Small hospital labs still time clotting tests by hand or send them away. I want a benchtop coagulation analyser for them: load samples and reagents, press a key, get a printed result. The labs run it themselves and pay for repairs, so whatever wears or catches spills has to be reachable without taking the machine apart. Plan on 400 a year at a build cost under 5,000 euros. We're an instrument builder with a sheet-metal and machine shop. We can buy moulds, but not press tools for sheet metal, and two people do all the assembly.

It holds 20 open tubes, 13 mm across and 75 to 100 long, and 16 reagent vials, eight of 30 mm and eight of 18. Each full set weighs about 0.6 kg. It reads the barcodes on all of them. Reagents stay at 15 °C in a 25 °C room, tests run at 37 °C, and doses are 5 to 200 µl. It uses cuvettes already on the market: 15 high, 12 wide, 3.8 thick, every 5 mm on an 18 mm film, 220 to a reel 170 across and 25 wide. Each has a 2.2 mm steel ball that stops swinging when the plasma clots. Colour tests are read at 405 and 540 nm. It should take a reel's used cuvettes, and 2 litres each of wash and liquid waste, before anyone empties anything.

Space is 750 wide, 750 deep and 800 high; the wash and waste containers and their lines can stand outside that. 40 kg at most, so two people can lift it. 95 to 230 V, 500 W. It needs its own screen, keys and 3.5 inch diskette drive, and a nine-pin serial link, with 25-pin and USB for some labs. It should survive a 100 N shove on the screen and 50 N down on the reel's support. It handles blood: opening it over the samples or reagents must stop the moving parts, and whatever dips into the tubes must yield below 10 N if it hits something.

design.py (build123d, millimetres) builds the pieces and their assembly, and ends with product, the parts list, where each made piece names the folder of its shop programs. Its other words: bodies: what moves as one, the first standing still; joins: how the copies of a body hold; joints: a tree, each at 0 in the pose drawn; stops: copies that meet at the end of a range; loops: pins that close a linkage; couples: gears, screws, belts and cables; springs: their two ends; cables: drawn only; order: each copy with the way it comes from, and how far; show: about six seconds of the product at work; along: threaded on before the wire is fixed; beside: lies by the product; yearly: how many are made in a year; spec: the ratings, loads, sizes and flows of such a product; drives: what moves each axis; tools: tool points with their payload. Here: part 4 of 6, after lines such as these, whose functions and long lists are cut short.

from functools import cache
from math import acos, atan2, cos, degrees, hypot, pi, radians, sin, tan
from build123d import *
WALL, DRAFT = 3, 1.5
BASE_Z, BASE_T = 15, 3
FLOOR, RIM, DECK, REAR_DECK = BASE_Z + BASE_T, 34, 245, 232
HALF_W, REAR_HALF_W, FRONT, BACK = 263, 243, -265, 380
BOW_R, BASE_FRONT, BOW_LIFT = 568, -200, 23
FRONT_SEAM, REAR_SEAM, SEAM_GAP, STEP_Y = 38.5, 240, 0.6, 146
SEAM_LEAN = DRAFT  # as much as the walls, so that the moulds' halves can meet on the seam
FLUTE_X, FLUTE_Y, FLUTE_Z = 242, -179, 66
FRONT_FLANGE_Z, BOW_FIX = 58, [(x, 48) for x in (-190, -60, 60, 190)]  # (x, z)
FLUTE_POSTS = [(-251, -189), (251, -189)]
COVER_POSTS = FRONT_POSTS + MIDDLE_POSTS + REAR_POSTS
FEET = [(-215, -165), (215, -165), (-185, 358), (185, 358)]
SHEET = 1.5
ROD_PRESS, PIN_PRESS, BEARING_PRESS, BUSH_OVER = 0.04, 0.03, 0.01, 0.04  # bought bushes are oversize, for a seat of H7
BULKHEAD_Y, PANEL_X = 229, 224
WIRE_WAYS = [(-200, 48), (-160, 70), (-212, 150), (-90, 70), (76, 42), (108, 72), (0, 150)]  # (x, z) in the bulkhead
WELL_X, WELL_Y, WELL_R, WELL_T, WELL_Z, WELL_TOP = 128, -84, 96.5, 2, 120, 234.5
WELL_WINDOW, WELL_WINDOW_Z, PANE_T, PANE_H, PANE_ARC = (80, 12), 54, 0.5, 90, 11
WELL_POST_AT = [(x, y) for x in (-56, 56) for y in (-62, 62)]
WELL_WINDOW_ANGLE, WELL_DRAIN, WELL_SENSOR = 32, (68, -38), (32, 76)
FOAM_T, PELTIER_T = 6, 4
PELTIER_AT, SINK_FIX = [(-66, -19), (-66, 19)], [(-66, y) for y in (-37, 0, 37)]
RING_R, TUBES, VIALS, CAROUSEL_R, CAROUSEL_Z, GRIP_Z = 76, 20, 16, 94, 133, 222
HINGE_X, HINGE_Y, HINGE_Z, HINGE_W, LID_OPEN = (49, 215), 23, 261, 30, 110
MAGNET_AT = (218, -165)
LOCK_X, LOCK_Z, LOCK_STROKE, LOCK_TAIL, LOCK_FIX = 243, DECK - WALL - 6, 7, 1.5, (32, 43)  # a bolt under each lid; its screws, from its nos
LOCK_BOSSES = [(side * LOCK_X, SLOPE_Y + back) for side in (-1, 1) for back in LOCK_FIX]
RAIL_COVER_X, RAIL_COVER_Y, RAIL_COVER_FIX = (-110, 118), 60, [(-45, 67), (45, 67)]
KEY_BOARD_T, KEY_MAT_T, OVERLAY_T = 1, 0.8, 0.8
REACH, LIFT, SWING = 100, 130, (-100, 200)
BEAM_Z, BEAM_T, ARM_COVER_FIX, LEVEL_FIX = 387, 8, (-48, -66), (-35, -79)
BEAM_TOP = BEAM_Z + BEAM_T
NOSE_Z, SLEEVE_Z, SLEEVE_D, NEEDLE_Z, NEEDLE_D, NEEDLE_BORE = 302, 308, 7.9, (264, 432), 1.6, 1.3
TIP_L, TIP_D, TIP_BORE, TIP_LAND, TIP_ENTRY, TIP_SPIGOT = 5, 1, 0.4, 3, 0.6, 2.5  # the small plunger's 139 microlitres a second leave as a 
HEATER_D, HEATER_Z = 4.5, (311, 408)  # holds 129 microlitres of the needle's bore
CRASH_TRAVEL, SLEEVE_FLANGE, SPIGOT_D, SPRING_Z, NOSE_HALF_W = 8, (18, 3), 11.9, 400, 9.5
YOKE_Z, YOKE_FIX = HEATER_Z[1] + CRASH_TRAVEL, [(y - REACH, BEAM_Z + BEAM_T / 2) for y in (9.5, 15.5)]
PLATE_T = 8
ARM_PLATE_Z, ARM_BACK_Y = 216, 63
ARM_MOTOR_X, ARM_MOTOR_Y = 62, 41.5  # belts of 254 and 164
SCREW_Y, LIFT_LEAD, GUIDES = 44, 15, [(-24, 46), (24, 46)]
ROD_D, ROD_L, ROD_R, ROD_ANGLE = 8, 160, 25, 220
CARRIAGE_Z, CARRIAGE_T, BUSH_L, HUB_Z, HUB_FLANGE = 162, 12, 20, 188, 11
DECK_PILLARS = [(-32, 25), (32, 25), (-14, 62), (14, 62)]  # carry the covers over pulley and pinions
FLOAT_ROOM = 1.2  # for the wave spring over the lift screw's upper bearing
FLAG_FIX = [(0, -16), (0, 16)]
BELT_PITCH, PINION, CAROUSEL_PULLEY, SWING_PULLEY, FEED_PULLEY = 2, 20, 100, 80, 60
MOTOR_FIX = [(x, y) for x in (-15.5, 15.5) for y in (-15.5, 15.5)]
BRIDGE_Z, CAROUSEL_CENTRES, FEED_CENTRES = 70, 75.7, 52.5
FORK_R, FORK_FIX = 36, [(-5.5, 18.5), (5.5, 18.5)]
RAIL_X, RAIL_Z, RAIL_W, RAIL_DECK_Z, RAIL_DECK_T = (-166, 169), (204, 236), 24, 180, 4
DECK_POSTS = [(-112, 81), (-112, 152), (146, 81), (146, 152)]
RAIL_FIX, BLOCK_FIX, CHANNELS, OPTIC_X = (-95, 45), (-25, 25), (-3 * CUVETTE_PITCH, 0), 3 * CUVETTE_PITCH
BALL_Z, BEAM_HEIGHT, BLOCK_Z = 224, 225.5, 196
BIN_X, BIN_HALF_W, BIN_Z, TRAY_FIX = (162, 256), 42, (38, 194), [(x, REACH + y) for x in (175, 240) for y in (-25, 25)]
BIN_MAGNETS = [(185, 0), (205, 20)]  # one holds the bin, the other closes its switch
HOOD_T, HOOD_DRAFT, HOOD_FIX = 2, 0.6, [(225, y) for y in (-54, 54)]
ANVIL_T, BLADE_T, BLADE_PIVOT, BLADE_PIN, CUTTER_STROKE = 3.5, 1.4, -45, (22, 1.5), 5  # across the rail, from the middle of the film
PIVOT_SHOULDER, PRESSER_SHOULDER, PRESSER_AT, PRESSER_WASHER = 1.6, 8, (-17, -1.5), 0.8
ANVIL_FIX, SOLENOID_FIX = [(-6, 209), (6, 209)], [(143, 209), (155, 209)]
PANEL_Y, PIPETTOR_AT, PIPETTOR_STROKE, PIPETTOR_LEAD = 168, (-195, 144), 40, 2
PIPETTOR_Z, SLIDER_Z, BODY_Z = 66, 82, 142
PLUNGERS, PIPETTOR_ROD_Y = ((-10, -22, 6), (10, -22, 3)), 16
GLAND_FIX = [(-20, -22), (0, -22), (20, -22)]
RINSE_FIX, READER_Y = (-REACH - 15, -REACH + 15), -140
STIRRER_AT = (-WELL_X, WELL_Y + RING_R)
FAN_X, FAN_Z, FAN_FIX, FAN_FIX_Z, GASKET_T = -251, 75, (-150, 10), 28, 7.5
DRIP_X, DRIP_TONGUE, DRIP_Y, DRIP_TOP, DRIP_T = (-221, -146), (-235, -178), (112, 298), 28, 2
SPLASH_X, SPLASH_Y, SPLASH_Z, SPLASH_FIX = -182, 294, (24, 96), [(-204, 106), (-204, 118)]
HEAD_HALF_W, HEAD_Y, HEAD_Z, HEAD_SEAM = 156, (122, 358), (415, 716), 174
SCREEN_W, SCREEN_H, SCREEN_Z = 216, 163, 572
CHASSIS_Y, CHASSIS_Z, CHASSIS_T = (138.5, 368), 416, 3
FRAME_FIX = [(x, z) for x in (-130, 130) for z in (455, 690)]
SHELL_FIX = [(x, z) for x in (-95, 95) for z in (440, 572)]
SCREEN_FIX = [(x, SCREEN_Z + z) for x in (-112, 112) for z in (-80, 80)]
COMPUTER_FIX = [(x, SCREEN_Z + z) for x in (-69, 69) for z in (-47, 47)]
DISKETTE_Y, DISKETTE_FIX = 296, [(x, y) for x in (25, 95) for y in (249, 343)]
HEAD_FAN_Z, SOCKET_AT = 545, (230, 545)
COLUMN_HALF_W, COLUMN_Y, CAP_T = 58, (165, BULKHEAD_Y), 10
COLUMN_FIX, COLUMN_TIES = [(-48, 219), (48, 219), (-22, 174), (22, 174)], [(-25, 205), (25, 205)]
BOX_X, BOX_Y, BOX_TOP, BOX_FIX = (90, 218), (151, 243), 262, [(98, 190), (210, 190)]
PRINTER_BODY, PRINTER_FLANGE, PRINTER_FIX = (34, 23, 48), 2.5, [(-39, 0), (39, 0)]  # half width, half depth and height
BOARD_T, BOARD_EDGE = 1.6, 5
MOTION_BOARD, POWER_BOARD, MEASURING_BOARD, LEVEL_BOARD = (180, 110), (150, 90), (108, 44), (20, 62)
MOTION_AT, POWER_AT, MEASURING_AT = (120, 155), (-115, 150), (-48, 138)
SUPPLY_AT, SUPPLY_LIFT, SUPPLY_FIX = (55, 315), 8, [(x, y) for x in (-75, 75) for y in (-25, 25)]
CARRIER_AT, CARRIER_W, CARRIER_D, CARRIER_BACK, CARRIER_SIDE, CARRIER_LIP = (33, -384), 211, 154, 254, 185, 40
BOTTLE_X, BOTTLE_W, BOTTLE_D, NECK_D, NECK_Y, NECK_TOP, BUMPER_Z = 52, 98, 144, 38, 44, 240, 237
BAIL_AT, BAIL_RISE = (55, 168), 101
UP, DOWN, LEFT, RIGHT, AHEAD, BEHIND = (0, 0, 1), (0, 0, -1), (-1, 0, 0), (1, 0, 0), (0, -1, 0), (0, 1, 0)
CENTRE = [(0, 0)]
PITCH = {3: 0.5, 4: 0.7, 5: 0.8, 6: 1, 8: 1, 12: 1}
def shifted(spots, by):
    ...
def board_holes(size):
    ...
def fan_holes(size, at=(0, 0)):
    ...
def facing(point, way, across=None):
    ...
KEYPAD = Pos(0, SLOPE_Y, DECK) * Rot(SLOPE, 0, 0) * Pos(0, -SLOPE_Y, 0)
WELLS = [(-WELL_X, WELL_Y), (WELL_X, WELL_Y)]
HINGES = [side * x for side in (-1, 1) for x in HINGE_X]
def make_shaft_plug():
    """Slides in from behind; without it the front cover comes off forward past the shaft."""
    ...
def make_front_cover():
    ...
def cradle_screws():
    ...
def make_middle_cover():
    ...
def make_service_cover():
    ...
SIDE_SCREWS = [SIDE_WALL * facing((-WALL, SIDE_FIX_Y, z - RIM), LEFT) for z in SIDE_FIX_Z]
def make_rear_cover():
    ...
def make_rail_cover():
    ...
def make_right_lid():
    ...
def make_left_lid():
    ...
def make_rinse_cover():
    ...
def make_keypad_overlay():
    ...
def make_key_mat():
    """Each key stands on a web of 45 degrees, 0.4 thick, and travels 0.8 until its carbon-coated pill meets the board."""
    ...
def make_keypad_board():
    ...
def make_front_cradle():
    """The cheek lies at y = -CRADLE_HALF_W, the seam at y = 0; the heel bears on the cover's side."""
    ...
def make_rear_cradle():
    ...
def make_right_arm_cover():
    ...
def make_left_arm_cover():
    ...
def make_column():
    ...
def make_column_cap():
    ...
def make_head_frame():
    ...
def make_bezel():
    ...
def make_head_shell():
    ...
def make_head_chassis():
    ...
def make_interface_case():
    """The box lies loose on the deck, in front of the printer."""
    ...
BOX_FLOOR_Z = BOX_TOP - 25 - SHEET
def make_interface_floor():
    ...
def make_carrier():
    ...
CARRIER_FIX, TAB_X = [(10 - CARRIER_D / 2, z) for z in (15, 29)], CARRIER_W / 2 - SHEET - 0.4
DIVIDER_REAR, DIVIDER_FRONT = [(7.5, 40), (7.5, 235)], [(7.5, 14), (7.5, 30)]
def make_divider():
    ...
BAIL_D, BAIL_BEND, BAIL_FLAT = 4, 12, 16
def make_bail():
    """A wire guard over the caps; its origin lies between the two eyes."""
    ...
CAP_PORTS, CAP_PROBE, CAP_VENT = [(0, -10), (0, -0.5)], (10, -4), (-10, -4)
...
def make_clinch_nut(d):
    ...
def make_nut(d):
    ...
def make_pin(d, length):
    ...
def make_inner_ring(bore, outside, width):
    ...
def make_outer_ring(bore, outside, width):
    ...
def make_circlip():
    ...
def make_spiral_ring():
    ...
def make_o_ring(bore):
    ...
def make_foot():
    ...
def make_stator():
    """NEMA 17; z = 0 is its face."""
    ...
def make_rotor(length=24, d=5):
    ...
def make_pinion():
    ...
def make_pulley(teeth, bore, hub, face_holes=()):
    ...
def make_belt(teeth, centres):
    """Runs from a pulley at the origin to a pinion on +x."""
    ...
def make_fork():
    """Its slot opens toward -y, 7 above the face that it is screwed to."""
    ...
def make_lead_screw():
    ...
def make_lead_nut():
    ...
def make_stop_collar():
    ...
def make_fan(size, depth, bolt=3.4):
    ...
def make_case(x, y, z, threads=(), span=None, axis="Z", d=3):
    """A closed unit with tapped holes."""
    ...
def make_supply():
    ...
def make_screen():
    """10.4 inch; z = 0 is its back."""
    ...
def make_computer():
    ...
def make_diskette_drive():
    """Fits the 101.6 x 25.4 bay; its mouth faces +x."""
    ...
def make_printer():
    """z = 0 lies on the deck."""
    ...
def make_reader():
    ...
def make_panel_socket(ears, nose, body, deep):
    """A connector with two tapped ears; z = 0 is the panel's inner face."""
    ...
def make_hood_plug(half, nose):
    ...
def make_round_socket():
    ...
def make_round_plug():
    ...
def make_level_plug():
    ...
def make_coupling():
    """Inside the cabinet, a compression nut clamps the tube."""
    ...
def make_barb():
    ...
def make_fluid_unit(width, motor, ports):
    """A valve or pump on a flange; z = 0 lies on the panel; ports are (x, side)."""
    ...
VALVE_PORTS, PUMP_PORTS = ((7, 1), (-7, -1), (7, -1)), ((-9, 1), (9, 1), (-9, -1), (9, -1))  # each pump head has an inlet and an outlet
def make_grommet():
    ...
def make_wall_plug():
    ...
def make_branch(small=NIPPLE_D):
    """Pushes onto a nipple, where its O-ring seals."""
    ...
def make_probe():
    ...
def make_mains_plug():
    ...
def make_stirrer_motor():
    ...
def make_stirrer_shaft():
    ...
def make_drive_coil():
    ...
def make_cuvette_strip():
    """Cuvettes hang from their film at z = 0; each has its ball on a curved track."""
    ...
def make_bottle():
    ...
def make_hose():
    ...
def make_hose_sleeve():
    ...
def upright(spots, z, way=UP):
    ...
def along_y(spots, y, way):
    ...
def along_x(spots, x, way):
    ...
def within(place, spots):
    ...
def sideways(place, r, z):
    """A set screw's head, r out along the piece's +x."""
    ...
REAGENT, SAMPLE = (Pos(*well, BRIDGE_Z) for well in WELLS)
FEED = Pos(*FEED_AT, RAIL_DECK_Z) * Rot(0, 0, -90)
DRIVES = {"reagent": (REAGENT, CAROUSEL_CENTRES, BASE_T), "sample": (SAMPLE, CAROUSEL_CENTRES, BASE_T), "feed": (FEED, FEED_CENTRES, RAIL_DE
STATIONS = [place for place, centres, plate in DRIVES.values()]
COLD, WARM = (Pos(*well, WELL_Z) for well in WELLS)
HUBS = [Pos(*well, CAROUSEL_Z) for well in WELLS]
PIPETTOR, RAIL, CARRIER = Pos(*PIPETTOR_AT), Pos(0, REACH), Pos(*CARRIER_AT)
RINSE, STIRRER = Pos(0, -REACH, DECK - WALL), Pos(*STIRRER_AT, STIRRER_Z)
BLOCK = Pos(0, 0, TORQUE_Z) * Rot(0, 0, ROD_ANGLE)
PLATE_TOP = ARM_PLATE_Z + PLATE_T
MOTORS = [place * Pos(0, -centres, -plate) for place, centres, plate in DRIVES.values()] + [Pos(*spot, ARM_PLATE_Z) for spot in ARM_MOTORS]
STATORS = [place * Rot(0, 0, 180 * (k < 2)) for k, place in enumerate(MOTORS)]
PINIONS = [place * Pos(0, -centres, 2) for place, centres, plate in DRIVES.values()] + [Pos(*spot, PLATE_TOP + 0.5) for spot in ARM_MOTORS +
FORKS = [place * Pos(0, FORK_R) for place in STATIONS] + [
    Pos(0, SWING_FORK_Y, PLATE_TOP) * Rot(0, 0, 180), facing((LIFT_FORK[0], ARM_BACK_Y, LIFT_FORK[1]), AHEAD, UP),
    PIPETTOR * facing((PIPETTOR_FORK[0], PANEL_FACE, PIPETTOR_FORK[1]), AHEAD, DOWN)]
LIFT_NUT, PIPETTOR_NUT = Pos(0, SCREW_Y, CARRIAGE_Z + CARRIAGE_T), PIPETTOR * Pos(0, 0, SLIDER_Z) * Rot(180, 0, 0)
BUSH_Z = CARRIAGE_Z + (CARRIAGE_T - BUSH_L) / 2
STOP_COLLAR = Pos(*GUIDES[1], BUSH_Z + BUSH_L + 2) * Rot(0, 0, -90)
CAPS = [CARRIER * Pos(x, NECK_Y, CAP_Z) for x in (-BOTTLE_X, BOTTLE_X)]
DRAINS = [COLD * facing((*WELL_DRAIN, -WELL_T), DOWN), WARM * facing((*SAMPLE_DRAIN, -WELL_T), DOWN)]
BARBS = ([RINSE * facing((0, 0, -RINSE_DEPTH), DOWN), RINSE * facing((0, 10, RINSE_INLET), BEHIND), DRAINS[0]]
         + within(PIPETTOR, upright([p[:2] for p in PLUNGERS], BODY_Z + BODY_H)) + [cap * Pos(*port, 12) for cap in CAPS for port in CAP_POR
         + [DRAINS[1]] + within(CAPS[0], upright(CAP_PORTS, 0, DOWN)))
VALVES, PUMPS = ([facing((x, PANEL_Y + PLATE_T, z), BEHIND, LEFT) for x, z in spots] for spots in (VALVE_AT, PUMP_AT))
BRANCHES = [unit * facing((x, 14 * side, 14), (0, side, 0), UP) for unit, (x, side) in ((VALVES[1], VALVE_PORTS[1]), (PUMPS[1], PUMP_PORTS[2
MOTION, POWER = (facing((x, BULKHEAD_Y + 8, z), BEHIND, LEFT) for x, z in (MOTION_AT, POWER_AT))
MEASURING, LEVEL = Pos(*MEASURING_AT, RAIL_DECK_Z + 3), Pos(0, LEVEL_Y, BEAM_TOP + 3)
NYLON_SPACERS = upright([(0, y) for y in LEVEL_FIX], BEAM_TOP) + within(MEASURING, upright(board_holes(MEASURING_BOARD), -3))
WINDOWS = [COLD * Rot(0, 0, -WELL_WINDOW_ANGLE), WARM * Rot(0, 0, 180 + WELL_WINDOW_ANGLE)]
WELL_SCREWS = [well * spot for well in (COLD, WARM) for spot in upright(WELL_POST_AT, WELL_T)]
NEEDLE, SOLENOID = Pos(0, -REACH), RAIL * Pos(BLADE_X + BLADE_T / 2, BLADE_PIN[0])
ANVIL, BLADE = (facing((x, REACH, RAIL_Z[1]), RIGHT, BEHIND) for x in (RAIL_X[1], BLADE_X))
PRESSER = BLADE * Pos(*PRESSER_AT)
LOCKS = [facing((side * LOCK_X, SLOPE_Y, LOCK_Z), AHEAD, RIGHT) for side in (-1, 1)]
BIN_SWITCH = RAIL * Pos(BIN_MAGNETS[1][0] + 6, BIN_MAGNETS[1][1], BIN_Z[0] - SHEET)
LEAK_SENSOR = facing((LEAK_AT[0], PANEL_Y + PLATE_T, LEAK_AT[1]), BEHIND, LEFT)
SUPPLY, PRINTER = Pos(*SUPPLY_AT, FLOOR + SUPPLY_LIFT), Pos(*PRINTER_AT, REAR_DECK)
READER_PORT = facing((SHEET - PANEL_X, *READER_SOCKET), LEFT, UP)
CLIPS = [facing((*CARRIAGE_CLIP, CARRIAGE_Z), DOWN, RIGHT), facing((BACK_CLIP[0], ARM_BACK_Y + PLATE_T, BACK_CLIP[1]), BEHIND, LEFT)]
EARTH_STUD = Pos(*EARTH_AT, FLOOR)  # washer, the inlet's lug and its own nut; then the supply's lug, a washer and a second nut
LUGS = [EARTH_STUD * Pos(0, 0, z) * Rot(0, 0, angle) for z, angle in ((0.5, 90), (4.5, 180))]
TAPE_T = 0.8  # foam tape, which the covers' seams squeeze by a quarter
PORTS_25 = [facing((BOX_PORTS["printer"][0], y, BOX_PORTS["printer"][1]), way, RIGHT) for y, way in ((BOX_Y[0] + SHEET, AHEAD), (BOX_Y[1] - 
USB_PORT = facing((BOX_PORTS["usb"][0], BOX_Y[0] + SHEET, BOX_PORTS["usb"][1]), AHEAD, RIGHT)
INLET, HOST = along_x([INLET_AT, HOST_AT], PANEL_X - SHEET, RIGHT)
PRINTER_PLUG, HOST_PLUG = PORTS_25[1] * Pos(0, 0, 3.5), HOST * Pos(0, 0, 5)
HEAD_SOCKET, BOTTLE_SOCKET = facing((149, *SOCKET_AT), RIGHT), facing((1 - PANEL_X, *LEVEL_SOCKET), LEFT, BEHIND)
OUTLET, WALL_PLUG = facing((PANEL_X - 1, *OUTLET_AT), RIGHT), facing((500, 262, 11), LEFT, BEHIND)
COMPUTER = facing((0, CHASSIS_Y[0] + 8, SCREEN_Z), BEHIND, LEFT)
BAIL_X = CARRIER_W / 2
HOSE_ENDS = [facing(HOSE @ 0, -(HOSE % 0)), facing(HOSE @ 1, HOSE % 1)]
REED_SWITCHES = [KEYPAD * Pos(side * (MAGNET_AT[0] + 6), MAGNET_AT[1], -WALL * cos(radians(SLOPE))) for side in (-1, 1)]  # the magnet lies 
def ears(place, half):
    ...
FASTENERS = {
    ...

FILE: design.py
    "base nuts": ("Clinch nut", upright([spot for spots in base_nuts().values() for spot in spots], BASE_Z, DOWN)),
    "post studs": ("Stud M4x12", upright(POST_STUDS, BASE_Z)),
    "left bail nut": ("Clinch nut", within(CARRIER, along_x([BAIL_AT], SHEET - BAIL_X, RIGHT))),
    "right bail nut": ("Clinch nut", within(CARRIER, along_x([BAIL_AT], BAIL_X - SHEET, LEFT))),
    "left tab nuts": ("Small clinch nut", within(CARRIER, along_x(CARRIER_FIX, SHEET - TAB_X, RIGHT))),
    "right tab nuts": ("Small clinch nut", within(CARRIER, along_x(CARRIER_FIX, TAB_X - SHEET, LEFT))),
    "rear divider nuts": ("Small clinch nut", within(CARRIER, along_y(DIVIDER_REAR, CARRIER_D / 2 - 2 * SHEET, AHEAD))),
    "front divider nuts": ("Small clinch nut", within(CARRIER, along_y(DIVIDER_FRONT, 2 * SHEET - CARRIER_D / 2, BEHIND))),
    "splash guard nuts": ("Small clinch nut", along_y(SPLASH_FIX, BULKHEAD_Y, AHEAD)),
    "panel fan nuts": ("Nut M3", along_x(fan_holes(40, PANEL_FAN), SHEET + 10 - PANEL_X, RIGHT)),
    "plunger nut": ("Nut M3", [PIPETTOR * Pos(*PLUNGERS[1][:2], SLIDER_Z + 12)]),
    "board standoffs": ("Standoff 8", along_y(shifted(board_holes(MOTION_BOARD), MOTION_AT) + shifted(board_holes(POWER_BOARD), POWER_AT), BULKHEAD_Y, BEHIND)),
    "computer standoffs": ("Standoff 8", along_y(COMPUTER_FIX, CHASSIS_Y[0], BEHIND)),
    "fan standoffs": ("Standoff 8", along_x([(y, FAN_FIX_Z) for y in FAN_FIX], FAN_X, LEFT)),
    "tray standoffs": ("Standoff 20", upright(TRAY_FIX, BIN_Z[0], DOWN)),
    "box standoffs": ("Standoff 25", upright(BOX_FIX, BOX_TOP, DOWN)),
    **{name + " bolts": ({"supply": "Screw M4x8", "posts": "Screw M4x12"}.get(name, "Screw M4x10"), upright(spots, BASE_Z, DOWN)) for name, spots in base_bolts().items()},
    "arm back bolts": ("Screw M4x10", upright(ARM_BACK_BOLTS, BASE_Z, DOWN)),
    **{name + " screws": ("Screw M4x8", upright(base_nuts()[name], FLOOR + t)) for name, t in (("bulkhead", SHEET), ("panels", SHEET), ("bridges", BASE_T), ("drip tray", DRIP_T), ("bin guard", HOOD_T))},
    "reader bracket screws": ("Screw M4x8", upright(base_nuts()["brackets"][:2], FLOOR + BASE_T)),
    "stirrer bracket screws": ("Screw M4x8", upright(base_nuts()["brackets"][2:], FLOOR + SHEET)),
    "column ties": ("Screw M4x8", along_y(COLUMN_TIES, BULKHEAD_Y + SHEET, BEHIND)),
    "column bolts": ("Screw M6x16", upright(COLUMN_FIX, BASE_Z, DOWN)),
    "head bolts": ("Screw M6x25", upright(COLUMN_FIX, CHASSIS_Z + CHASSIS_T)),
    **{name + " motor screws": (f"Screw M3x{2 * plate}", within(place, upright(shifted(MOTOR_FIX, (0, -centres)), 0))) for name, (place, centres, plate) in DRIVES.items()},
    **{name + " housing screws": ("Screw M3x6", within(place, upright(HOUSING_FIX, 3))) for name, (place, centres, plate) in DRIVES.items()},
    **{name + " spindle screw": ("Screw M5x12", [place * facing((0, 0, -34.2), DOWN)]) for name, (place, centres, plate) in DRIVES.items()},
    **{name + " pulley screw": ("Set screw M3x6", [sideways(place, FLAT + 6, 21)]) for name, (place, centres, plate) in DRIVES.items()},
    **{f"pinion screw {k + 1}": ("Set screw M3x6", [sideways(place, 8, 4)]) for k, place in enumerate(PINIONS)},
    **{f"fork screws {k + 1}": ("Screw M3x6", within(place, upright(FORK_FIX, 2.5))) for k, place in enumerate(FORKS)},
    "hub set screws": ("Set screw M3x6", [sideways(place, FLAT + 6, 32) for place in STATIONS[:2]]),
    "hub screws": ("Screw M5x12", [place * Pos(0, 0, SPINDLE_Z[1] + 4.5) for place in STATIONS[:2]]),
    "sprocket screw": ("Screw M5x12", [FEED * Pos(0, 0, 48.2)]),
    "well screws": ("Screw M4x10", [spot * Pos(0, 0, 1) for spot in WELL_SCREWS]),
    "sink screws": ("Screw M3x12", within(COLD, upright(SINK_FIX, WELL_T + 1))),
    "sink fan screws": ("Fan screw 9.5", along_x(fan_holes(80, (WELL_Y, FAN_Z)), FAN_X - SHEET, LEFT)),
    "fan plate screws": ("Screw M3x8", along_x([(y, FAN_FIX_Z) for y in FAN_FIX], 1 - HALF_W, LEFT)),
    "panel fan screws": ("Screw M3x16", along_x(fan_holes(40, PANEL_FAN), -PANEL_X, LEFT)),
    "mains panel screws": ("Screw M3x6", ears(INLET, 30) + ears(HOST, 12.5)),

    "reader socket screws": ("Screw M3x6", ears(READER_PORT, 12.5)),
    "splash guard screws": ("Screw M3x6", along_y(SPLASH_FIX, BULKHEAD_Y + 2 * SHEET, BEHIND)),
    "leak sensor screw": ("Screw M3x8", [LEAK_SENSOR * Pos(0, 0, 2)]),
    "stirrer screws": ("Screw M3x6", within(STIRRER, upright(STIRRER_FIX, SHEET))),
    "stirrer set screw": ("Set screw M3x6", [sideways(STIRRER, 7.5, STIRRER_GAP + 4)]),
    "bow screws": ("Screw M3x5", along_y(BOW_FIX, BASE_FRONT + BASE_T + SHEET, BEHIND)),
    "rinse well screws": ("Screw M3x8", upright(shifted(RINSE_SEAT, (0, -REACH)), RINSE_SEAT_Z - BASE_T, DOWN)),
    "reader screws": ("Screw M3x8", along_y(READER_FIX, READER_Y + BASE_T, BEHIND)),
    "arm motor screws": ("Screw M3x12", upright([spot for at in ARM_MOTORS for spot in shifted(MOTOR_FIX, at)], PLATE_TOP)),
    "arm plate screws": ("Screw M4x16", upright(ARM_BACK_BOLTS, PLATE_TOP)),
    "swing housing screws": ("Screw M3x12", upright(SWING_FIX, ARM_PLATE_Z - 4, DOWN)),
    "swing pulley screw": ("Set screw M3x6", [sideways(Location(), HUB_FLAT + 6, SWING_DISC_Z + 6)]),
    "flag screws": ("Screw M3x6", upright(FLAG_FIX, SWING_DISC_Z, DOWN)),
    "lift nut screws": ("Screw M3x12", within(LIFT_NUT, upright(NUT_FIX, 3.5))),
    **{name + " screw": ("Cone screw M4x8", [seat * Pos(0, 0, 8.2 - SEAT_D / 2)]) for name, seat in zip(("block", "beam"), SHAFT_SEATS)},
    **{name + " clip screw": ("Screw M3x6", [clip * Pos(0, 0, 1)]) for name, clip in zip(("carriage", "back"), CLIPS)},
    "yoke screws": ("Screw M3x6", along_x(YOKE_FIX, NOSE_HALF_W + 1, RIGHT)),
    "collar screw": ("Set screw M4x5", [sideways(STOP_COLLAR, 9, 4)]),
    "beam clamp screw": ("Screw M3x20", along_x([(CLAMP_Y, BEAM_Z + BEAM_T / 2)], 10, RIGHT)),
    "level board screws": ("Screw M3x12", upright([(0, y) for y in LEVEL_FIX], BEAM_TOP + 3 + BOARD_T)),
    "arm cover screws": ("Tapping screw 16", along_x([(y, BEAM_Z + BEAM_T / 2) for y in ARM_COVER_FIX], 6, RIGHT)),
    "block screws": ("Screw M3x16", upright([(x, REACH) for x in BLOCK_FIX], BLOCK_Z, DOWN)),
    "rail screws": ("Screw M4x35", upright([(x, REACH) for x in RAIL_FIX], RAIL_DECK_Z - RAIL_DECK_T, DOWN)),
    "strip guide screws": ("Screw M3x6", within(RAIL, along_y(STRIP_GUIDE_FIX, -RAIL_W / 2 - 1, AHEAD))),
    "anvil screws": ("Countersunk screw M3x8", within(RAIL, along_x(ANVIL_FIX, RAIL_X[1] + ANVIL_T, RIGHT))),
    "solenoid screws": ("Screw M3x6", within(RAIL, along_y(SOLENOID_FIX, RAIL_W / 2 + SHEET, BEHIND))),
    "rail deck screws": ("Screw M4x10", upright(DECK_POSTS, RAIL_DECK_Z)),
    "measuring board screws": ("Screw M3x8", within(MEASURING, upright(board_holes(MEASURING_BOARD), BOARD_T))),
    "tray screws": ("Screw M3x8", upright(TRAY_FIX, BASE_Z, DOWN)),
    "pipettor motor screws": ("Screw M3x12", within(PIPETTOR, upright(MOTOR_FIX, PIPETTOR_Z + PLATE_T))),
    "pipettor nut screws": ("Screw M3x12", within(PIPETTOR_NUT, upright(NUT_FIX, 3.5))),
    "gland screws": ("Screw M3x8", within(PIPETTOR, upright(GLAND_FIX, BODY_Z - SHEET, DOWN))),
    "pipettor screws": ("Screw M4x16", along_y(shifted(PLATE_FIX + BODY_FIX, (PIPETTOR_AT[0], 0)), PANEL_Y + PLATE_T, BEHIND)),
    "fluid unit screws": ("Screw M3x8", [unit * spot for unit in VALVES + PUMPS for spot in upright(unit_screws((0, 0)), 3)]),
    "board screws": ("Screw M3x6", within(MOTION, upright(board_holes(MOTION_BOARD), BOARD_T)) + within(POWER, upright(board_holes(POWER_BOARD), BOARD_T))),
    "printer screws": ("Tapping screw 9.5", within(PRINTER, upright(PRINTER_FIX, PRINTER_FLANGE))),
    "lock screws": ("Tapping screw 9.5", upright(LOCK_BOSSES, LOCK_Z - LOCK_TAIL - SHEET, DOWN)),
    "side screws": ("Tapping screw 9.5", SIDE_SCREWS),
    "rinse screws": ("Screw M3x12", upright([(0, y) for y in RINSE_FIX], DECK + 3)),
    "cover screws": ("Screw M4x10", upright(COVER_POSTS, REAR_DECK) + upright(FLUTE_POSTS, FLUTE_Z)),
    "rail cover screws": ("Tapping screw 9.5", upright(RAIL_COVER_FIX, DECK + 2.5)),
    "cradle screws": ("Tapping screw 9.5", upright(cradle_screws(), DECK - WALL, DOWN)),
    "front port screws": ("Screw M3x6", ears(PORTS_25[0], 23.5) + ears(USB_PORT, 17)),
    "rear port screws": ("Screw M3x6", ears(PORTS_25[1], 23.5)),
    "box screws": ("Screw M3x6", upright(BOX_FIX, BOX_FLOOR_Z, DOWN)),
    "screen screws": ("Screw M3x8", along_y(SCREEN_FIX, CHASSIS_Y[0] + CHASSIS_T, BEHIND)),
    "frame screws": ("Tapping screw 9.5", along_y(FRAME_FIX, CHASSIS_Y[0] + CHASSIS_T, BEHIND)),
    "computer screws": ("Screw M3x6", along_y(COMPUTER_FIX, CHASSIS_Y[0] + 8 + BOARD_T, BEHIND)),
    "head fan screws": ("Screw M3x20", along_y(fan_holes(60, (0, HEAD_FAN_Z)), CHASSIS_Y[1] - CHASSIS_T - 15, AHEAD)),
    "diskette screws": ("Screw M3x8", upright(DISKETTE_FIX, CHASSIS_Z, DOWN)),
    "shell screws": ("Screw M3x6", along_y(SHELL_FIX, CHASSIS_Y[1] + WALL, BEHIND)),
    "rear divider screws": ("Screw M3x5", within(CARRIER, along_y(DIVIDER_REAR, CARRIER_D / 2, BEHIND))),
    "front divider screws": ("Screw M3x5", within(CARRIER, along_y(DIVIDER_FRONT, -CARRIER_D / 2, AHEAD))),
    "left carrier screws": ("Screw M3x5", within(CARRIER, along_x(CARRIER_FIX, -BAIL_X, LEFT))),
    "right carrier screws": ("Screw M3x5", within(CARRIER, along_x(CARRIER_FIX, BAIL_X, RIGHT))),
    "left bail screw": ("Screw M4x6", within(CARRIER, along_x([BAIL_AT], -BAIL_X - 0.7 * BAIL_D, LEFT))),
    "right bail screw": ("Screw M4x6", within(CARRIER, along_x([BAIL_AT], BAIL_X + 0.7 * BAIL_D, RIGHT))),
}


def spots_of(piece):
    return [spot for name, spots in FASTENERS.values() if name == piece for spot in spots]


def each(places, piece):
    return [place * piece for place in places]


if __name__ == "__main__":
    assembly = Compound(children=[
        Location() * make_base(),  # Base-1
        *each(upright(FEET, 0), make_foot()),  # Foot
        Location() * make_bulkhead(),  # Bulkhead-1
        *each(along_y(WIRE_WAYS, BULKHEAD_Y + SHEET, BEHIND), make_grommet()),  # Grommet
        *each(upright(COVER_POSTS, FLOOR), make_post()),  # Cover post
        *each(upright(FLUTE_POSTS, FLOOR), make_flute_post()),  # Flute post
        Location() * make_front_cover(),  # Front cover-1
        Location() * make_middle_cover(),  # Middle cover-1
        Location() * make_service_cover(),  # Service cover-1
        Location() * make_shaft_plug(),  # Shaft plug-1
        *each([Pos(side * 127, FRONT_SEAM, RIM) * Rot(SEAM_LEAN, 0, 0) for side in (-1, 1)], make_case((-127, 127), (SEAM_GAP - TAPE_T, SEAM_GAP), (DECK - WALL - RIM, DECK - RIM))),  # Seam tape
        Pos(SEAM_GAP / 2, 0, DECK) * Rot(0, 0.5, 0) * make_case((-TAPE_T, 0), (FRONT_SEAM - 3.5, RAIL_COVER_Y + 2), (-WALL, 0)),  # Short seam tape-1
        Location() * make_bow_floor(),  # Bow floor-1
        Location() * make_rear_cover(),  # Rear cover-1
        Location() * make_rail_cover(),  # Rail cover-1
        Location() * make_left_lid(),  # Left lid-1
        Location() * make_right_lid(),  # Right lid-1
        *each([facing((x - 15, HINGE_Y, HINGE_Z), RIGHT) for x in HINGES], make_pin(3, 30)),  # Hinge pin
        *each([Pos(side * MAGNET_AT[0], MAGNET_AT[1], DECK - 2) for side in (-1, 1)], make_pin(6, 4)),  # Magnet
        *each(REED_SWITCHES, make_case((-11, 11), (-4, 4), (-5, 0))),  # Lid switch
        *each(LOCKS, make_lid_lock()),  # Lid lock
        *each(LOCKS, make_lock_bolt()),  # Lock bolt
        Pos(0, -REACH, DECK) * make_rinse_cover(),  # Rinse cover-1
        KEYPAD * make_keypad_board(),  # Keypad board-1
        KEYPAD * Pos(0, 0, KEY_BOARD_T) * make_key_mat(),  # Key mat-1
        KEYPAD * Pos(0, 0, KEY_BOARD_T + KEY_MAT_T) * make_keypad_overlay(),  # Keypad overlay-1
        RAIL * make_front_cradle(),  # Front cradle-1
        RAIL * make_rear_cradle(),  # Rear cradle-1
        Location() * make_interface_case(),  # Interface case-1
        Pos(0, 0, BOX_FLOOR_Z) * make_interface_floor(),  # Interface floor-1
        *each(PORTS_25, make_panel_socket(23.5, [(0, 40, 9, 6)], (40, 12), 14)),  # Printer socket
        USB_PORT * make_panel_socket(17, [(x, 6.4, 13.4, 2) for x in (-6, 6)], (24, 16), 45),  # USB converter-1
        PRINTER_PLUG * make_hood_plug(27, 40),  # Printer plug-1
        HOST_PLUG * make_hood_plug(16, 18),  # Host plug-1
        PRINTER * make_printer(),  # Printer-1
        Location() * make_column(),  # Column-1
        Pos(0, 0, CHASSIS_Z - CAP_T) * make_column_cap(),  # Column cap-1
        Location() * make_head_chassis(),  # Head chassis-1
        Location() * make_head_frame(),  # Head frame-1
        Location() * make_head_shell(),  # Head shell-1
        facing((0, HEAD_Y[0] + 2, SCREEN_Z), AHEAD, RIGHT) * make_bezel(),  # Bezel-1
        facing((0, CHASSIS_Y[0], SCREEN_Z), AHEAD, RIGHT) * make_screen(),  # Screen-1
        COMPUTER * make_computer(),  # Computer-1
        Pos(0, DISKETTE_Y, CHASSIS_Z + CHASSIS_T) * make_diskette_drive(),  # Diskette drive-1
        facing((0, CHASSIS_Y[1] - CHASSIS_T, HEAD_FAN_Z), AHEAD, RIGHT) * make_fan(60, 15),  # Head fan-1
        HEAD_SOCKET * make_round_socket(),  # Head socket-1
        *each([BOTTLE_SOCKET, OUTLET], make_round_socket()),  # Round socket
        *each([HEAD_SOCKET, OUTLET], make_round_plug()),  # Head plug
        BOTTLE_SOCKET * make_level_plug(),  # Level plug-1
        Location() * make_connector_panel(),  # Connector panel-1
        READER_PORT * make_panel_socket(12.5, [(0, 18, 9, 7.5)], (18, 12), 12),  # Reader socket-1
        Location() * make_drip_tray(),  # Drip tray-1
        Location() * make_splash_guard(),  # Splash guard-1
        LEAK_SENSOR * make_leak_sensor(),  # Leak sensor-1
        *each(along_x(COUPLINGS, -PANEL_X, LEFT), make_coupling()),  # Coupling
        *each(along_x(COUPLINGS, SHEET - PANEL_X, RIGHT), make_nut(8)),  # Coupling nut
        *each([place * facing((0, 0, 1 - SHEET), DOWN, BEHIND) for place in (BOTTLE_SOCKET, OUTLET)], make_nut(12)),  # Socket nut
        along_x([PANEL_FAN], SHEET - PANEL_X, RIGHT)[0] * make_fan(40, 10),  # Panel fan-1
        Location() * make_mains_panel(),  # Mains panel-1
        INLET * make_panel_socket(30, [(-6, 32, 25, 5), (17, 12, 20, 7)], (48, 30), 45),  # Mains inlet-1
        INLET * Pos(-6, 0) * make_mains_plug(),  # Mains plug-1
        WALL_PLUG * make_wall_plug(),  # Wall plug-1
        HOST * make_panel_socket(12.5, [(0, 18, 9, 7.5)], (18, 12), 12),  # Host socket-1
        Pos(*EARTH_AT, BASE_Z) * make_pin(4, 15),  # Earth stud-1
        *each(within(EARTH_STUD, [Pos(0, 0, z) for z in (0, 4.5 + LUG_T)]), make_tube(8, 4.3, 0.5)),  # Earth washer
        *each(LUGS, make_ring_lug()),  # Earth lug
        *each(within(EARTH_STUD, [Pos(0, 0, z + LUG_T) for z in (0.5, 5)]), make_nut(4)),  # Earth nut
        SUPPLY * make_supply(),  # Supply-1
        *each(within(SUPPLY, upright(SUPPLY_FIX, -SUPPLY_LIFT)), make_supply_pillar()),  # Supply pillar
        MOTION * make_motion_board(),  # Motion board-1
        POWER * make_power_board(),  # Power board-1
        *each(STATIONS[:2], make_drive_bridge()),  # Drive bridge
        *each(STATIONS, make_spindle_housing()),  # Spindle housing
        *each(STATIONS, make_spindle()),  # Spindle
        *each([place * Pos(0, 0, z) for place in STATIONS for z in (-5, -23)], make_inner_ring(12, 28, 8)),  # Spindle bearing inner
        *each([place * Pos(0, 0, z) for place in STATIONS for z in (-5, -23)], make_outer_ring(12, 28, 8)),  # Spindle bearing outer
        *each([place * Pos(0, 0, z) for place in STATIONS for z in (-15, -33)] + [FEED * Pos(0, 0, z) for z in (24, 34)], make_spacer()),  # Spacer
        *each([place * Pos(0, 0, -34.2) for place in STATIONS] + [FEED * Pos(0, 0, 47)], make_tube(15, 5.3, 1.2)),  # End washer
        REAGENT * Pos(0, 0, 7) * make_index_disc_16(),  # Index disc 16-1
        SAMPLE * Pos(0, 0, 7) * make_index_disc_20(),  # Index disc 20-1
        FEED * Pos(0, 0, 7) * make_index_disc_25(),  # Index disc 25-1
        *each([place * Pos(0, 0, 8) for place in STATIONS[:2]], make_pulley(CAROUSEL_PULLEY, 12, 6)),  # Carousel pulley
        FEED * Pos(0, 0, 8) * make_pulley(FEED_PULLEY, 12, 6),  # Feed pulley-1
        *each([place * Pos(0, 0, 10) * Rot(0, 0, -90) for place in STATIONS[:2]], make_belt(CAROUSEL_PULLEY, CAROUSEL_CENTRES)),  # Carousel belt
        FEED * Pos(0, 0, 10) * Rot(0, 0, -90) * make_belt(FEED_PULLEY, FEED_CENTRES),  # Feed belt-1
        *each(STATORS, make_stator()),  # Stepper
        *each(MOTORS, make_rotor()),  # Stepper shaft
        *each(PINIONS, make_pinion()),  # Pinion
        *each(FORKS, make_fork()),  # Home fork
        *each([well * spot for well in (COLD, WARM) for spot in upright(WELL_POST_AT, FLOOR - WELL_Z)], make_well_post()),  # Well post
        COLD * make_reagent_well(),  # Reagent well-1
        WARM * make_sample_well(),  # Sample well-1
        *each([COLD, WARM], make_well_collar()),  # Well collar
        *each([COLD, WARM], make_edge_trim()),  # Edge trim
        *each([place * Pos(0, 0, WELL_WINDOW_Z - PANE_H / 2) for place in WINDOWS], make_well_pane()),  # Well pane
        *each(WELL_SCREWS, make_tube(8, 4.1, 1)),  # Sealing washer M4
        *each(within(COLD, upright(SINK_FIX, WELL_T)), make_tube(7, 3.1, 1)),  # Sealing washer M3
        WINDOWS[0] * make_wall_foam(),  # Wall foam-1
        COLD * Pos(0, 0, -PELTIER_T) * make_floor_foam(),  # Floor foam-1
        *each(within(COLD, upright(PELTIER_AT, -PELTIER_T)), make_case((-15, 15), (-15, 15), (0, PELTIER_T))),  # Cooler
        COLD * Pos(0, 0, -PELTIER_T) * make_heat_sink(),  # Heat sink-1
        COLD * Pos(0, 0, -PELTIER_T - SINK_H - PANE_T) * make_sink_skirt(),  # Sink skirt-1
        COLD * Pos(-72, SINK_HALF_W, -PELTIER_T - SINK_BASE / 2) * make_case((-8, 8), (0, 4), (-4, 4)),  # Thermal protector-1
        *each([COLD * facing((*WELL_SENSOR, 0), DOWN), facing((-30, REACH + 19, 202), LEFT)], make_case((-3, 3), (-2, 2), (0, 2))),  # Thermistor
        facing((FAN_X - SHEET, WELL_Y, FAN_Z), RIGHT, BEHIND) * make_fan_plate(),  # Fan plate-1
        facing((FAN_X - SHEET, WELL_Y, FAN_Z), LEFT, BEHIND) * make_fan_gasket(),  # Fan gasket-1
        facing((FAN_X, WELL_Y, FAN_Z), RIGHT, BEHIND) * make_fan(80, 25, 3.8),  # Sink fan-1
        Pos(*STIRRER_AT) * make_stirrer_bracket(),  # Stirrer bracket-1
        STIRRER * make_stirrer_motor(),  # Stirrer motor-1
        STIRRER * make_stirrer_shaft(),  # Stirrer shaft-1
        STIRRER * Pos(0, 0, STIRRER_GAP) * make_stirrer_rotor(),  # Stirrer rotor-1
        *each(within(STIRRER, upright(STIRRER_MAGNETS, STIRRER_GAP + STIRRER_H - 6)), make_pin(12, 6)),  # Stirrer magnet
        *each(HUBS, make_carousel_hub()),  # Carousel hub
        *each([hub * Pos(*pin, -6) for hub, pin in zip(HUBS, (REAGENT_PIN, SAMPLE_PIN))], make_pin(4, DRIVE_PIN_L)),  # Drive pin
        HUBS[0] * make_reagent_carousel(),  # Reagent carousel-1
        HUBS[1] * make_sample_carousel(),  # Sample carousel-1
        Pos(*WELLS[0], GRIP_Z) * make_reagent_grip(),  # Reagent grip-1
        Pos(*WELLS[1], GRIP_Z) * make_sample_grip(),  # Sample grip-1
        Location() * make_reader_bracket(),  # Reader bracket-1
        Pos(0, READER_Y, READER_FIX[0][1]) * make_reader(),  # Barcode reader-1
        RINSE * make_rinse_well(),  # Rinse well-1
        *each(BARBS, make_barb()),  # Barb
        *each([place * Pos(0, 0, -WELL_T) for place in DRAINS], make_tube(9, 5.1, WELL_T)),  # Drain washer
        Pos(0, 0, FLOOR) * make_arm_foot(),  # Arm foot-1
        Pos(0, ARM_BACK_Y) * make_arm_back(),  # Arm back-1
        Pos(0, 0, ARM_PLATE_Z) * make_arm_plate(),  # Arm plate-1
        *each(upright(DECK_PILLARS, PLATE_TOP), make_pillar()),  # Deck pillar
        *each(CLIPS, make_line_clip()),  # Line clip
        *each(upright(GUIDES, FLOOR), make_pin(8, PLATE_TOP - FLOOR)),  # Guide rod
        *each(upright(GUIDES, FLOOR + PLATE_T), make_tube(14, 7.7, 2)),  # Buffer
        STOP_COLLAR * make_stop_collar(),  # Stop collar-1
        Pos(0, SCREW_Y) * make_lead_screw(),  # Lift screw-1
        LIFT_NUT * make_lead_nut(),  # Lift nut-1
        *each([Pos(0, SCREW_Y, z) for z in (FLOOR + 3, ARM_PLATE_Z)], make_inner_ring(5, 16, 5)),  # Screw bearing inner
        *each([Pos(0, SCREW_Y, z) for z in (FLOOR + 3, ARM_PLATE_Z)], make_outer_ring(5, 16, 5)),  # Screw bearing outer
        Pos(0, SCREW_Y, ARM_PLATE_Z + 5) * make_tube(15.8, 12.5, FLOAT_ROOM),  # Wave spring-1
        Pos(0, SCREW_Y, PLATE_TOP + 8.5) * Rot(0, 0, degrees(atan2(ARM_MOTOR_Y - SCREW_Y, -ARM_MOTOR_X))) * make_belt(PINION, hypot(ARM_MOTOR_X, ARM_MOTOR_Y - SCREW_Y)),  # Lift belt-1
        Pos(0, 0, CARRIAGE_Z) * make_carriage(),  # Carriage-1
        *each(upright(GUIDES, BUSH_Z), make_tube(11 + BUSH_OVER, 8.05, BUSH_L)),  # Carriage bush
        Pos(0, 0, CLIP_Z + 1) * make_inner_ring(12, 21, 5),  # Shaft bearing inner-1
        Pos(0, 0, CLIP_Z + 1) * make_outer_ring(12, 21, 5),  # Shaft bearing outer-1
        Pos(0, 0, CLIP_Z) * make_circlip(),  # Circlip-1
        Pos(0, 0, CARRIAGE_Z + RING_GROOVE[0]) * make_spiral_ring(),  # Retaining ring-1
        Pos(0, 0, CARRIAGE_Z + RING_GROOVE[0]) * make_tube(15, 12.1, TORQUE_Z - CARRIAGE_Z - RING_GROOVE[0]),  # Shim-1
        BLOCK * make_torque_block(),  # Torque block-1
        Pos(*ROD_AT, HUB_Z + HUB_FLANGE - ROD_L) * make_pin(ROD_D, ROD_L),  # Torque rod-1
        Pos(0, 0, ARM_PLATE_Z) * make_swing_housing(),  # Swing housing-1
        *each([Pos(0, 0, ARM_PLATE_Z + SWING_PILOT - z) for z in (14, 7)], make_inner_ring(20, 32, 7)),  # Swing bearing inner
        *each([Pos(0, 0, ARM_PLATE_Z + SWING_PILOT - z) for z in (14, 7)], make_outer_ring(20, 32, 7)),  # Swing bearing outer
        Pos(0, 0, HUB_Z) * make_swing_hub(),  # Swing hub-1
        *each([Pos(0, 0, z) for z in (HUB_Z, HUB_TOP - 15)], make_tube(14 + BUSH_OVER, 12.05, 15)),  # Shaft bush
        Pos(0, 0, ARM_PLATE_Z + SWING_PILOT) * make_hub_sleeve(),  # Hub sleeve-1
        Pos(0, 0, SWING_DISC_Z) * make_swing_disc(),  # Swing disc-1
        Pos(0, 0, SWING_DISC_Z + 1) * make_pulley(SWING_PULLEY, 20, 0, FLAG_FIX),  # Swing pulley-1
        Pos(0, 0, PLATE_TOP + 8.5) * Rot(0, 0, degrees(atan2(ARM_MOTOR_Y, ARM_MOTOR_X))) * make_belt(SWING_PULLEY, hypot(ARM_MOTOR_X, ARM_MOTOR_Y)),  # Swing belt-1
        Location() * make_arm_shaft(),  # Arm shaft-1
        Pos(0, 0, BEAM_Z) * make_arm_beam(),  # Arm beam-1
        NEEDLE * make_needle_guide(),  # Needle guide-1
        NEEDLE * make_needle_sleeve(),  # Needle sleeve-1

        NEEDLE * make_needle_nose(),  # Needle nose-1
        NEEDLE * Pos(0, 0, SPRING_Z - 2) * make_tube(18, 12, 2),  # Crash magnet-1
        NEEDLE * Pos(0, 0, SPRING_Z) * make_needle_spring(),  # Needle spring-1
        Location() * make_needle_yoke(),  # Needle yoke-1
        NEEDLE * Pos(0, 0, HEATER_Z[0]) * make_tube(HEATER_D + 0.05, 1.65, HEATER_Z[1] - HEATER_Z[0]),  # Needle heater-1
        NEEDLE * Pos(0, 0, NEEDLE_Z[0] + TIP_L) * make_needle(),  # Needle-1
        NEEDLE * Pos(0, 0, NEEDLE_Z[0]) * make_needle_tip(),  # Needle tip-1
        NEEDLE * Pos(0, 0, NEEDLE_Z[1] - 9) * make_union(),  # Union-1
        LEVEL * make_level_board(),  # Level board-1
        *each(NYLON_SPACERS, make_tube(6, 3.2, 3)),  # Nylon spacer
        Location() * make_left_arm_cover(),  # Left arm cover-1
        Location() * make_right_arm_cover(),  # Right arm cover-1
        *each(upright(DECK_POSTS, FLOOR), make_deck_post()),  # Deck post
        Pos(0, 0, RAIL_DECK_Z) * make_rail_deck(),  # Rail deck-1
        *each(upright([(x, REACH) for x in RAIL_FIX], RAIL_DECK_Z), make_rail_spacer()),  # Rail spacer
        RAIL * make_rail(),  # Rail-1
        RAIL * make_strip_guide(),  # Strip guide-1
        ANVIL * make_anvil(),  # Anvil-1
        BLADE * make_blade(),  # Blade-1
        BLADE * Pos(BLADE_PIVOT, 0, PIVOT_SHOULDER) * make_shoulder_screw(PIVOT_SHOULDER),  # Blade screw-1
        PRESSER * Pos(0, 0, BLADE_T) * make_tube(9, 4.3, PRESSER_WASHER),  # Blade washer-1
        PRESSER * Pos(0, 0, BLADE_T + PRESSER_WASHER) * make_blade_spring(),  # Blade spring-1
        PRESSER * Pos(0, 0, PRESSER_SHOULDER) * make_shoulder_screw(PRESSER_SHOULDER),  # Spring screw-1
        SOLENOID * make_solenoid(),  # Solenoid-1
        SOLENOID * make_armature(),  # Armature-1
        BLADE * Pos(*BLADE_PIN, BLADE_T / 2 - 4) * make_pin(2, 8),  # Blade pin-1
        RAIL * make_coil_holder(),  # Coil holder-1
        RAIL * make_measuring_block(),  # Measuring block-1
        *each([spot for side, way in ((-1, BEHIND), (1, AHEAD)) for spot in along_y([(x, BALL_Z) for x in CHANNELS], REACH + 26 * side, way)], make_drive_coil()),  # Drive coil
        *each(within(RAIL, upright(SENSE_COILS, BLOCK_Z)), make_pin(5, SLOT_Z - BLOCK_Z - 0.3)),  # Sensing coil
        facing((OPTIC_X, REACH - 26, BEAM_HEIGHT), BEHIND) * make_pin(5, 12),  # Photometer lamp-1
        facing((OPTIC_X, REACH + 14, BEAM_HEIGHT), BEHIND) * make_pin(5, 2),  # Optical filter-1
        facing((OPTIC_X, REACH + 26, BEAM_HEIGHT), AHEAD) * make_pin(5, 8),  # Photodiode-1
        RAIL * Pos(-60, 0, RAIL_Z[0]) * make_case((-25, 25), (-10, 10), (-1.5, 0)),  # Rail heater-1
        MEASURING * make_measuring_board(),  # Measuring board-1
        FEED * Pos(0, 0, SPROCKET_Z - RAIL_DECK_Z) * make_sprocket(),  # Sprocket-1
        RAIL * Pos(0, 0, RAIL_Z[1]) * make_cuvette_strip(),  # Cuvette strip-1
        RAIL * make_bin_tray(),  # Bin tray-1
        RAIL * make_waste_bin(),  # Waste bin-1
        *each(within(RAIL, upright(BIN_MAGNETS, BIN_Z[0])), make_pin(10, 3)),  # Bin magnet
        BIN_SWITCH * make_case((-11, 11), (-4, 4), (-5, 0)),  # Bin switch-1
        RAIL * make_bin_guard(),  # Bin guard-1
        Pos(0, PANEL_Y) * make_fluid_panel(),  # Fluid panel-1
        PIPETTOR * Pos(0, 0, PIPETTOR_Z) * make_pipettor_plate(),  # Pipettor plate-1
        PIPETTOR * Pos(0, 0, PIPETTOR_Z) * make_stator(),  # Pipettor motor-1
        PIPETTOR * Pos(0, 0, PIPETTOR_Z) * make_rotor(BODY_Z - PIPETTOR_Z - 2, 8),  # Pipettor screw-1
        PIPETTOR_NUT * make_lead_nut(),  # Pipettor nut-1
        PIPETTOR * Pos(0, 0, SLIDER_Z) * make_slider(),  # Slider-1
        PIPETTOR * Pos(0, PIPETTOR_ROD_Y, PIPETTOR_Z + PLATE_T) * make_slider_bush(),  # Slider bush-1
        PIPETTOR * Pos(0, PIPETTOR_ROD_Y, PIPETTOR_Z) * make_pin(6, 85),  # Pipettor rod-1
        PIPETTOR * Pos(*PLUNGERS[0][:2], SLIDER_Z + 12) * make_large_plunger(),  # Large plunger-1
        PIPETTOR * Pos(*PLUNGERS[1][:2], SLIDER_Z + 12) * make_small_plunger(),  # Small plunger-1
        PIPETTOR * Pos(0, 0, BODY_Z) * make_pipettor_body(),  # Pipettor body-1
        PIPETTOR * Pos(*PLUNGERS[0][:2], BODY_Z + SEAL_ROOM / 2) * make_o_ring(6),  # Large seal-1
        PIPETTOR * Pos(*PLUNGERS[1][:2], BODY_Z + SEAL_ROOM / 2) * make_o_ring(3),  # Small seal-1
        PIPETTOR * Pos(0, 0, BODY_Z - SHEET) * make_gland(),  # Gland-1
        *each(VALVES, make_fluid_unit(20, 19, VALVE_PORTS)),  # Valve
        PUMPS[0] * make_fluid_unit(30, 22, PUMP_PORTS[:2]),  # Rinse pump-1
        PUMPS[1] * make_fluid_unit(30, 22, PUMP_PORTS),  # Waste pump-1
        *each(BRANCHES[:2], make_branch()),  # Branch
        BRANCHES[2] * make_branch(1.2),  # Reducing branch-1
        CARRIER * make_carrier(),  # Carrier-1
        CARRIER * make_divider(),  # Divider-1
        CARRIER * Pos(0, *BAIL_AT) * make_bail(),  # Bail-1
        *each([CARRIER * facing((side * BAIL_X, *BAIL_AT), (side, 0, 0)) for side in (-1, 1)], make_tube(20, 4.3, 0.3 * BAIL_D)),  # Bail washer
        *each([CARRIER * Pos(x, 0, SHEET) for x in (-BOTTLE_X, BOTTLE_X)], make_bottle()),  # Bottle
        *each(CAPS, make_bottle_cap()),  # Bottle cap
        *each([cap * Pos(0, 0, -CAP_SEAL_T) for cap in CAPS], make_tube(CAP_BORE + 0.1, 32, CAP_SEAL_T)),  # Cap seal
        *each(within(CARRIER, along_y([(x, BUMPER_Z) for x in (-BOTTLE_X, BOTTLE_X)], CARRIER_D / 2, AHEAD)), make_bumper()),  # Bumper
        *each([cap * Pos(*CAP_PROBE, 12) for cap in CAPS], make_probe()),  # Level probe
        Location() * make_hose(),  # Hose-1
        *each(HOSE_ENDS, make_hose_sleeve()),  # Hose sleeve
        *each(spots_of("Clinch nut"), make_clinch_nut(4)),  # Clinch nut
        *each(spots_of("Small clinch nut"), make_clinch_nut(3)),  # Small clinch nut
        *each(spots_of("Nut M3"), make_nut(3)),  # Nut M3
        *each(spots_of("Standoff 8"), make_tube(4.2, 3, 8)),  # Standoff 8
        *each(spots_of("Standoff 20"), make_tube(4.2, 3, 20)),  # Standoff 20
        *each(spots_of("Standoff 25"), make_tube(4.2, 3, 25)),  # Standoff 25
        *each(spots_of("Stud M4x12"), make_pin(4, 12)),  # Stud M4x12
        *each(spots_of("Screw M3x5"), make_button_screw(3, 5)),  # Screw M3x5
        *each(spots_of("Screw M3x6"), make_button_screw(3, 6)),  # Screw M3x6
        *each(spots_of("Screw M3x8"), make_button_screw(3, 8)),  # Screw M3x8
        *each(spots_of("Screw M3x12"), make_button_screw(3, 12)),  # Screw M3x12
        *each(spots_of("Screw M3x16"), make_button_screw(3, 16)),  # Screw M3x16
        *each(spots_of("Screw M3x20"), make_button_screw(3, 20)),  # Screw M3x20
        *each(spots_of("Screw M4x6"), make_button_screw(4, 6)),  # Screw M4x6
        *each(spots_of("Screw M4x8"), make_button_screw(4, 8)),  # Screw M4x8
        *each(spots_of("Screw M4x10"), make_button_screw(4, 10)),  # Screw M4x10
        *each(spots_of("Screw M4x12"), make_button_screw(4, 12)),  # Screw M4x12
        *each(spots_of("Screw M4x16"), make_button_screw(4, 16)),  # Screw M4x16
        *each(spots_of("Screw M4x35"), make_cap_screw(4, 35)),  # Screw M4x35
        *each(spots_of("Screw M5x12"), make_button_screw(5, 12)),  # Screw M5x12
        *each(spots_of("Screw M6x16"), make_button_screw(6, 16)),  # Screw M6x16
        *each(spots_of("Screw M6x25"), make_cap_screw(6, 25)),  # Screw M6x25
        *each(spots_of("Countersunk screw M3x8"), make_countersunk_screw()),  # Countersunk screw M3x8
        *each(spots_of("Set screw M3x6"), make_set_screw(3, 6)),  # Set screw M3x6
        *each(spots_of("Set screw M4x5"), make_set_screw(4, 5)),  # Set screw M4x5
        *each(spots_of("Cone screw M4x8"), make_cone_screw(4, 8)),  # Cone screw M4x8
        *each(spots_of("Tapping screw 9.5"), make_tapping_screw(9.5)),  # Tapping screw 9.5
        *each(spots_of("Tapping screw 16"), make_tapping_screw(16)),  # Tapping screw 16
        *each(spots_of("Fan screw 9.5"), make_tapping_screw(9.5, 4.8)),  # Fan screw 9.5
    ])


# ---------------------------------------------------------------- the product

def copies(piece, *numbers):
    return [f"{piece}-{n}" for n in numbers]


def first(piece, count):
    return copies(piece, *range(1, count + 1))


def named(group):
    """The copies of one group of fasteners."""
    piece, spots = FASTENERS[group]
    earlier = list(FASTENERS.values())[:list(FASTENERS).index(group)]
    start = sum(len(places) for name, places in earlier if name == piece)
    return copies(piece, *range(start + 1, start + len(spots) + 1))


def put(*names, way=UP, travel=300, **words):
    return {"put": [n if n[0] == "@" or n.rpartition("-")[2].isdigit() else n + "-1" for n in names], "from": list(way), "travel": travel, **words}


def fasten(*groups):
    """Screws and nuts come along their own axes."""
    steps = []
    for group in groups:
        piece, spots = FASTENERS[group]
        length = float(piece.replace("x", " ").split()[-1]) if piece[-1].isdigit() else 3
        steps.append(put(*named(group), way=[round(v, 6) for v in spots[0].z_axis.direction], travel=length + 1))
    return steps


def press_in(group):
    """Standoffs and studs go in through the sheet's far face."""
    piece, spots = FASTENERS[group]
    return put(*named(group), way=[round(-v, 6) for v in spots[0].z_axis.direction], travel=float(piece.replace("x", " ").split()[-1]) + 2)


def outward(place):
    return [round(v, 6) for v in place.x_axis.direction]


def built(name, steps, way=UP, travel=300):
    return [{"group": name, "steps": steps}, put("@" + name, way=way, travel=travel)]


def rings(bearing, n):
    return f"{bearing} inner-{n}", f"{bearing} outer-{n}"


def made(name, material, finish, **words):
    return {name: {"folder": name.lower().replace(" ", "_"), "material": material, "finish": finish, **words}}


def bought(name, what, finish=None, grams=None, **words):
    return {name: {"bought": what, **({"finish": finish} if finish else {}), **({"grams": grams} if grams else {}), **words}}


def female(d, spots, span, axis="Z", male=False):
    point = {"X": lambda u, v, w: [w, u, v], "Y": lambda u, v, w: [u, w, v], "Z": lambda u, v, w: [u, v, w]}[axis]
    return [{"male": male, "d": d, "pitch": PITCH[d], "from": point(*spot, span[0]), "to": point(*spot, span[1])} for spot in spots]


def male(d, span):
    return female(d, CENTRE, span, male=True)


GREY, MAUVE, SMOKED, DARK = "#a6a6a9 plastic", "#8f6279 plastic", "#4a3222 clear", "#38383b plastic"
GREY_PAINT, BLACK, WHITE = "#a6a6a9 paint", "black plastic", "white plastic"
ALLOY, SOFT_ALLOY, STEEL, STAINLESS, ACETAL = "aluminium 6061-T6", "aluminium 5052-H32", "steel DC01", "stainless steel 303", "acetal (POM)"
STEPPER = "stepper motor NEMA 17, 1.8 deg, 24 V 1.2 A, 0.4 N m, detent 20 mN m"
PIPETTOR_DRIVE = "stepper motor NEMA 17, 24 V 1.2 A, with lead screw Tr8x2 and flange nut"
LIFT_DRIVE = "lead screw 8 x 15 with flange nut and turned ends"
STIRRER_MOTOR = "DC gear motor 25 mm, 24 V 2.4 W, 600 rpm"
